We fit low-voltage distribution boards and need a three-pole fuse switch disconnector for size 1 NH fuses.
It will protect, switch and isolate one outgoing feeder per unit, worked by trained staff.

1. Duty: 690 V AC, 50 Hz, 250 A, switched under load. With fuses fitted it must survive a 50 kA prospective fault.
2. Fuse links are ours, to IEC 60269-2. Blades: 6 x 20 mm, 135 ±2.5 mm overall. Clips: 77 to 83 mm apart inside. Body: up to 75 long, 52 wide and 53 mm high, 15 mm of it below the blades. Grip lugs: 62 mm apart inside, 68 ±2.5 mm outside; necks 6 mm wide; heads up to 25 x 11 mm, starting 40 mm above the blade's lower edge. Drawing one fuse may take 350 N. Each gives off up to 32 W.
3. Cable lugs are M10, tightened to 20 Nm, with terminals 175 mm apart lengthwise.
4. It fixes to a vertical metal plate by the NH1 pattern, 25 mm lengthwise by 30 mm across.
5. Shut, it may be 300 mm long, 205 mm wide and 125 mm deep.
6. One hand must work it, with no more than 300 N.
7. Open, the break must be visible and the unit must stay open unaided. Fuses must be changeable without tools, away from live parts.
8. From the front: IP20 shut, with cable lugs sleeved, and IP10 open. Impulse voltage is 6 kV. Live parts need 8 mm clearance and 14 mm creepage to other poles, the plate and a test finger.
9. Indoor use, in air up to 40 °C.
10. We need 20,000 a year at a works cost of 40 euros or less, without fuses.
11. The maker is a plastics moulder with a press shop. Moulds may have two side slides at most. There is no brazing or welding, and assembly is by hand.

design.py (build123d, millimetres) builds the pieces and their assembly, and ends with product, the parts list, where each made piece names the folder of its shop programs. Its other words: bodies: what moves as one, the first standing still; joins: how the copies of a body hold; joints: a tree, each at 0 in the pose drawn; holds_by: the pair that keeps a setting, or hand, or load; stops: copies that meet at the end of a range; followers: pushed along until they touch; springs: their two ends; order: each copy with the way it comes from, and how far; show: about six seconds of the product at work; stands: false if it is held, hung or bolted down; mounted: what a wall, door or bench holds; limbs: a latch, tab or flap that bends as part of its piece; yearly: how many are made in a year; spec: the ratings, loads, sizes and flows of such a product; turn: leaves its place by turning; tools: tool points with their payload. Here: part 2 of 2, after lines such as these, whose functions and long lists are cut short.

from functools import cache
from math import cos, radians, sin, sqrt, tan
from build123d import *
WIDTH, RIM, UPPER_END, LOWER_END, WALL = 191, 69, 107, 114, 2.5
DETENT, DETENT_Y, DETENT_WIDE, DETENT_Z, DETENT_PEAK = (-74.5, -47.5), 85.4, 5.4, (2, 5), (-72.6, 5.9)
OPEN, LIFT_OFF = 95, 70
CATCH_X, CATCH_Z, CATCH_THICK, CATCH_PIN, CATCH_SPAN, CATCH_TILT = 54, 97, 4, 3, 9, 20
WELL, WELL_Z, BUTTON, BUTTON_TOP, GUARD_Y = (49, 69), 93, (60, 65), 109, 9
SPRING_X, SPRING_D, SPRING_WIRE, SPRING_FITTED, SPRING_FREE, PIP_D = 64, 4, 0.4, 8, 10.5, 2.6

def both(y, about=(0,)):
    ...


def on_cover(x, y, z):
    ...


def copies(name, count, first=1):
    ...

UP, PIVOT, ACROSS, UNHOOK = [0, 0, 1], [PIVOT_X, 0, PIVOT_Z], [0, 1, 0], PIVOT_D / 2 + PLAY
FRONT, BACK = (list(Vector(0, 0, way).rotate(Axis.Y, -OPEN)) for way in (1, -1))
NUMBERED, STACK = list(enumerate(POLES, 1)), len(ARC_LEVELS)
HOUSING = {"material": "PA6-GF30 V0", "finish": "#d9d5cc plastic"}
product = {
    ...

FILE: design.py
    "pieces": {
        "Base": {"folder": "base", **HOUSING},
        "Upper shroud": {"folder": "upper_shroud", **HOUSING},
        "Lower shroud": {"folder": "lower_shroud", **HOUSING},
        "Arc chute": {"folder": "arc_chute", **HOUSING},
        "Cover": {"folder": "cover", **HOUSING},
        "Clip": {"folder": "clip", "material": "PA6 V0", "finish": "#1f4a8c plastic"},
        "Window": {"folder": "window", "material": "PC V0", "finish": "#1596ad clear plastic"},
        "Catch": {"folder": "catch", "material": "PA6-GF30 V0", "finish": "#d63a1e plastic"},
        "Contact": {"folder": "contact", "material": "copper ETP", "finish": "silver"},
        "Jaw spring": {"folder": "jaw_spring", "material": "spring steel", "finish": "zinc steel"},
        "Arc plate": {"folder": "arc_plate", "material": "steel DC01", "finish": "#30343c nickel"},
        "Lug plate": {"folder": "lug_plate", "material": "steel DC01", "finish": "zinc steel"},
        "Catch spring": {"folder": "catch_spring", "material": "stainless steel 304", "finish": "stainless steel"},
        "Terminal bolt": {"bought": "ISO4017 M10x20"},
        "Terminal nut": {"bought": "ISO4032 M10"},
        "Conical washer": {"bought": "conical spring washer DIN 6796 10, pressed flat", "material": "spring steel", "finish": "zinc steel", "grams": 6.5},
        "Contact screw": {"bought": "countersunk thread-forming screw for plastics 4 x 16", "material": "steel", "finish": "zinc steel", "grams": 1.2,
                          "threads": [{"male": True, "d": 4, "pitch": -1.8, "from": [0, 0, -1.7], "to": [0, 0, -16]}]},
        "Plate screw": {"bought": "countersunk thread-forming screw for plastics 3 x 10", "material": "steel", "finish": "zinc steel", "grams": 0.5,
                        "threads": [{"male": True, "d": 3, "pitch": -1.3, "from": [0, 0, -1.3], "to": [0, 0, -10]}]},
    },
    "bodies": {"base": ["Base-1"],
               "cover": ["Cover-1", *copies("Lug plate", 6), *copies("Plate screw", 12), *copies("Window", 3), *copies("Catch spring", 3)],
               **{f"catch {k}": [f"Catch-{k}"] for k, _ in NUMBERED}},
    "joins": [*[[f"Jaw spring-{k}", f"Contact-{(k + 1) // 2}", "snap"] for k in range(1, 13)],
              *[[copy, "Base-1", "snap"] for copy in ("Upper shroud-1", "Lower shroud-1", *copies("Clip", 2))],
              *[[copy, "Upper shroud-1", "snap"] for copy in copies("Arc chute", 3)],
              *[[copy, "Cover-1", "snap"] for copy in copies("Window", 3)]],
    # The detents hold only an empty cover shut; with fuses the jaws grip it. Open, it rests on its stop by its weight,
    # and at LIFT_OFF degrees from shut a push back and toward the upper end takes it off its pivots
    "joints": [{"name": "close", "type": "hinge", "on": "base", "moves": "cover", "at": PIVOT, "axis": ACROSS, "range": [0, OPEN], "holds_by": ["Base-1", "Cover-1"]},
               *[{"name": f"release {k}", "type": "hinge", "on": "cover", "moves": f"catch {k}", "at": on_cover(CATCH_X, y, CATCH_Z), "axis": ACROSS,
                  "range": [0, CATCH_TILT]} for k, y in NUMBERED]],
    "stops": [{"joint": "close", "at": 0, "between": ["Cover-1", "Lower shroud-1"]}, {"joint": "close", "at": OPEN, "between": ["Cover-1", "Base-1"]},
              *[{"joint": f"release {k}", "at": at, "between": [f"Catch-{k}", "Cover-1"]} for k, _ in NUMBERED for at in (0, CATCH_TILT)]],
    "limbs": [{"name": f"detent {k}", "of": "Base-1", "at": [DETENT[1], y, sum(DETENT_Z) / 2], "axis": [0, -1, 0], "range": [0, 3.6],
               "box": [[DETENT[0] - 0.5, y - DETENT_WIDE / 2 - 0.5, 1], [DETENT[1], y + DETENT_WIDE / 2 + 0.5, DETENT_PEAK[1] + 1]]}
              for k, y in enumerate(both(DETENT_Y), 1)],
    "followers": [{"joint": f"detent {k}", "between": [f"detent {k}", "Cover-1"], "toward": -1} for k in (1, 2)],
    "springs": [{"copy": f"Catch spring-{k}", "from": ["cover", on_cover(SPRING_X, y, WELL_Z)], "to": [f"catch {k}", on_cover(SPRING_X, y, WELL_Z + SPRING_FITTED)]}
                for k, y in NUMBERED],
    "order": [
        {"put": ["Base-1"]},
        {"put": copies("Terminal nut", 6), "from": UP, "travel": 70},
        *[step for k, way in enumerate([1] * 3 + [-1] * 3, 1) for step in (
            {"group": f"jaw {k}", "steps": [{"put": [f"Contact-{k}"]},
                                            {"put": [f"Jaw spring-{2 * k - 1}"], "from": [-way, 0, 0], "travel": 10},
                                            {"put": [f"Jaw spring-{2 * k}"], "from": [way, 0, 0], "travel": 45}]},
            {"put": [f"@jaw {k}"], "from": UP, "travel": 60})],
        *[{"put": copies(name, count), "from": UP, "travel": 70} for name, count in (("Contact screw", 12), ("Conical washer", 6), ("Terminal bolt", 6))],
        *[{"put": [copy], "from": UP, "travel": 70} for copy in ("Upper shroud-1", "Lower shroud-1")],
        {"put": copies("Clip", 2), "from": UP, "travel": 90},
        *[step for k, _ in NUMBERED for step in (
            {"group": f"chute {k}", "steps": [{"put": [f"Arc chute-{k}"]}, {"put": copies("Arc plate", STACK, STACK * (k - 1) + 1), "from": [1, 0, 0], "travel": 35}]},
            {"put": [f"@chute {k}"], "from": UP, "travel": 30})],
        {"group": "cover", "steps": [{"put": ["Cover-1"]},
                                     *[{"put": copies(name, 3), "from": FRONT, "travel": 40} for name in ("Catch spring", "Catch", "Window")],
                                     {"put": copies("Lug plate", 6), "from": BACK, "travel": 90},
                                     {"put": copies("Plate screw", 12), "from": BACK, "travel": 90}]},
        {"put": ["@cover"], "turn": {"at": PIVOT, "axis": ACROSS, "angle": OPEN - LIFT_OFF}, "path": [[UNHOOK, 0, -UNHOOK], [19, 0, 0], [0, 0, 80]]},
    ],
    "show": [{"move": {f"release {k}": CATCH_TILT for k, _ in NUMBERED}, "seconds": 0.6}, {"move": {f"release {k}": 0 for k, _ in NUMBERED}, "seconds": 0.4},
             {"move": {"close": OPEN}, "seconds": 2}, {"move": {"close": OPEN}, "seconds": 1}, {"move": {"close": 0}, "seconds": 2}],
    "stands": False,
    "mounted": ["Base-1"],
    # IP20 holds from the front with the cover shut and the cable lugs' barrels sleeved; open, it is IP10.
    # 50 kA holds only with fuses that cut the current off
    "spec": {"volts": 690, "amps": 250, "hz": 50, "ka": 50, "bil_kv": 6, "watts_lost": 12, "ip": 20, "size": [None, WIDTH, None],
             "mates": [[copy, "NH1 base"] for copy in copies("Contact", 3)] + [[copy, "stud M10"] for copy in copies("Terminal bolt", 6)],
             # An NH1 fuse takes 350 N at most to pull (IEC 60269-2), half of it at each end
             "loads": [{"on": copy, "newtons": 175, "way": way} for name, way in (("Lug plate", BACK), ("Contact", UP)) for copy in copies(name, 6)]
             + [{"joint": "close", "newtons": 250}],  # the hand, against the jaws (which need about 210 N) or the open stop
             # Each fuse, which is not supplied, has its own release and slides toward the handle while the cover is held
             "swap": {"pull": UP, "grip": "Cover-1", "release": "release 1", "live": False, "tools": False}},
}
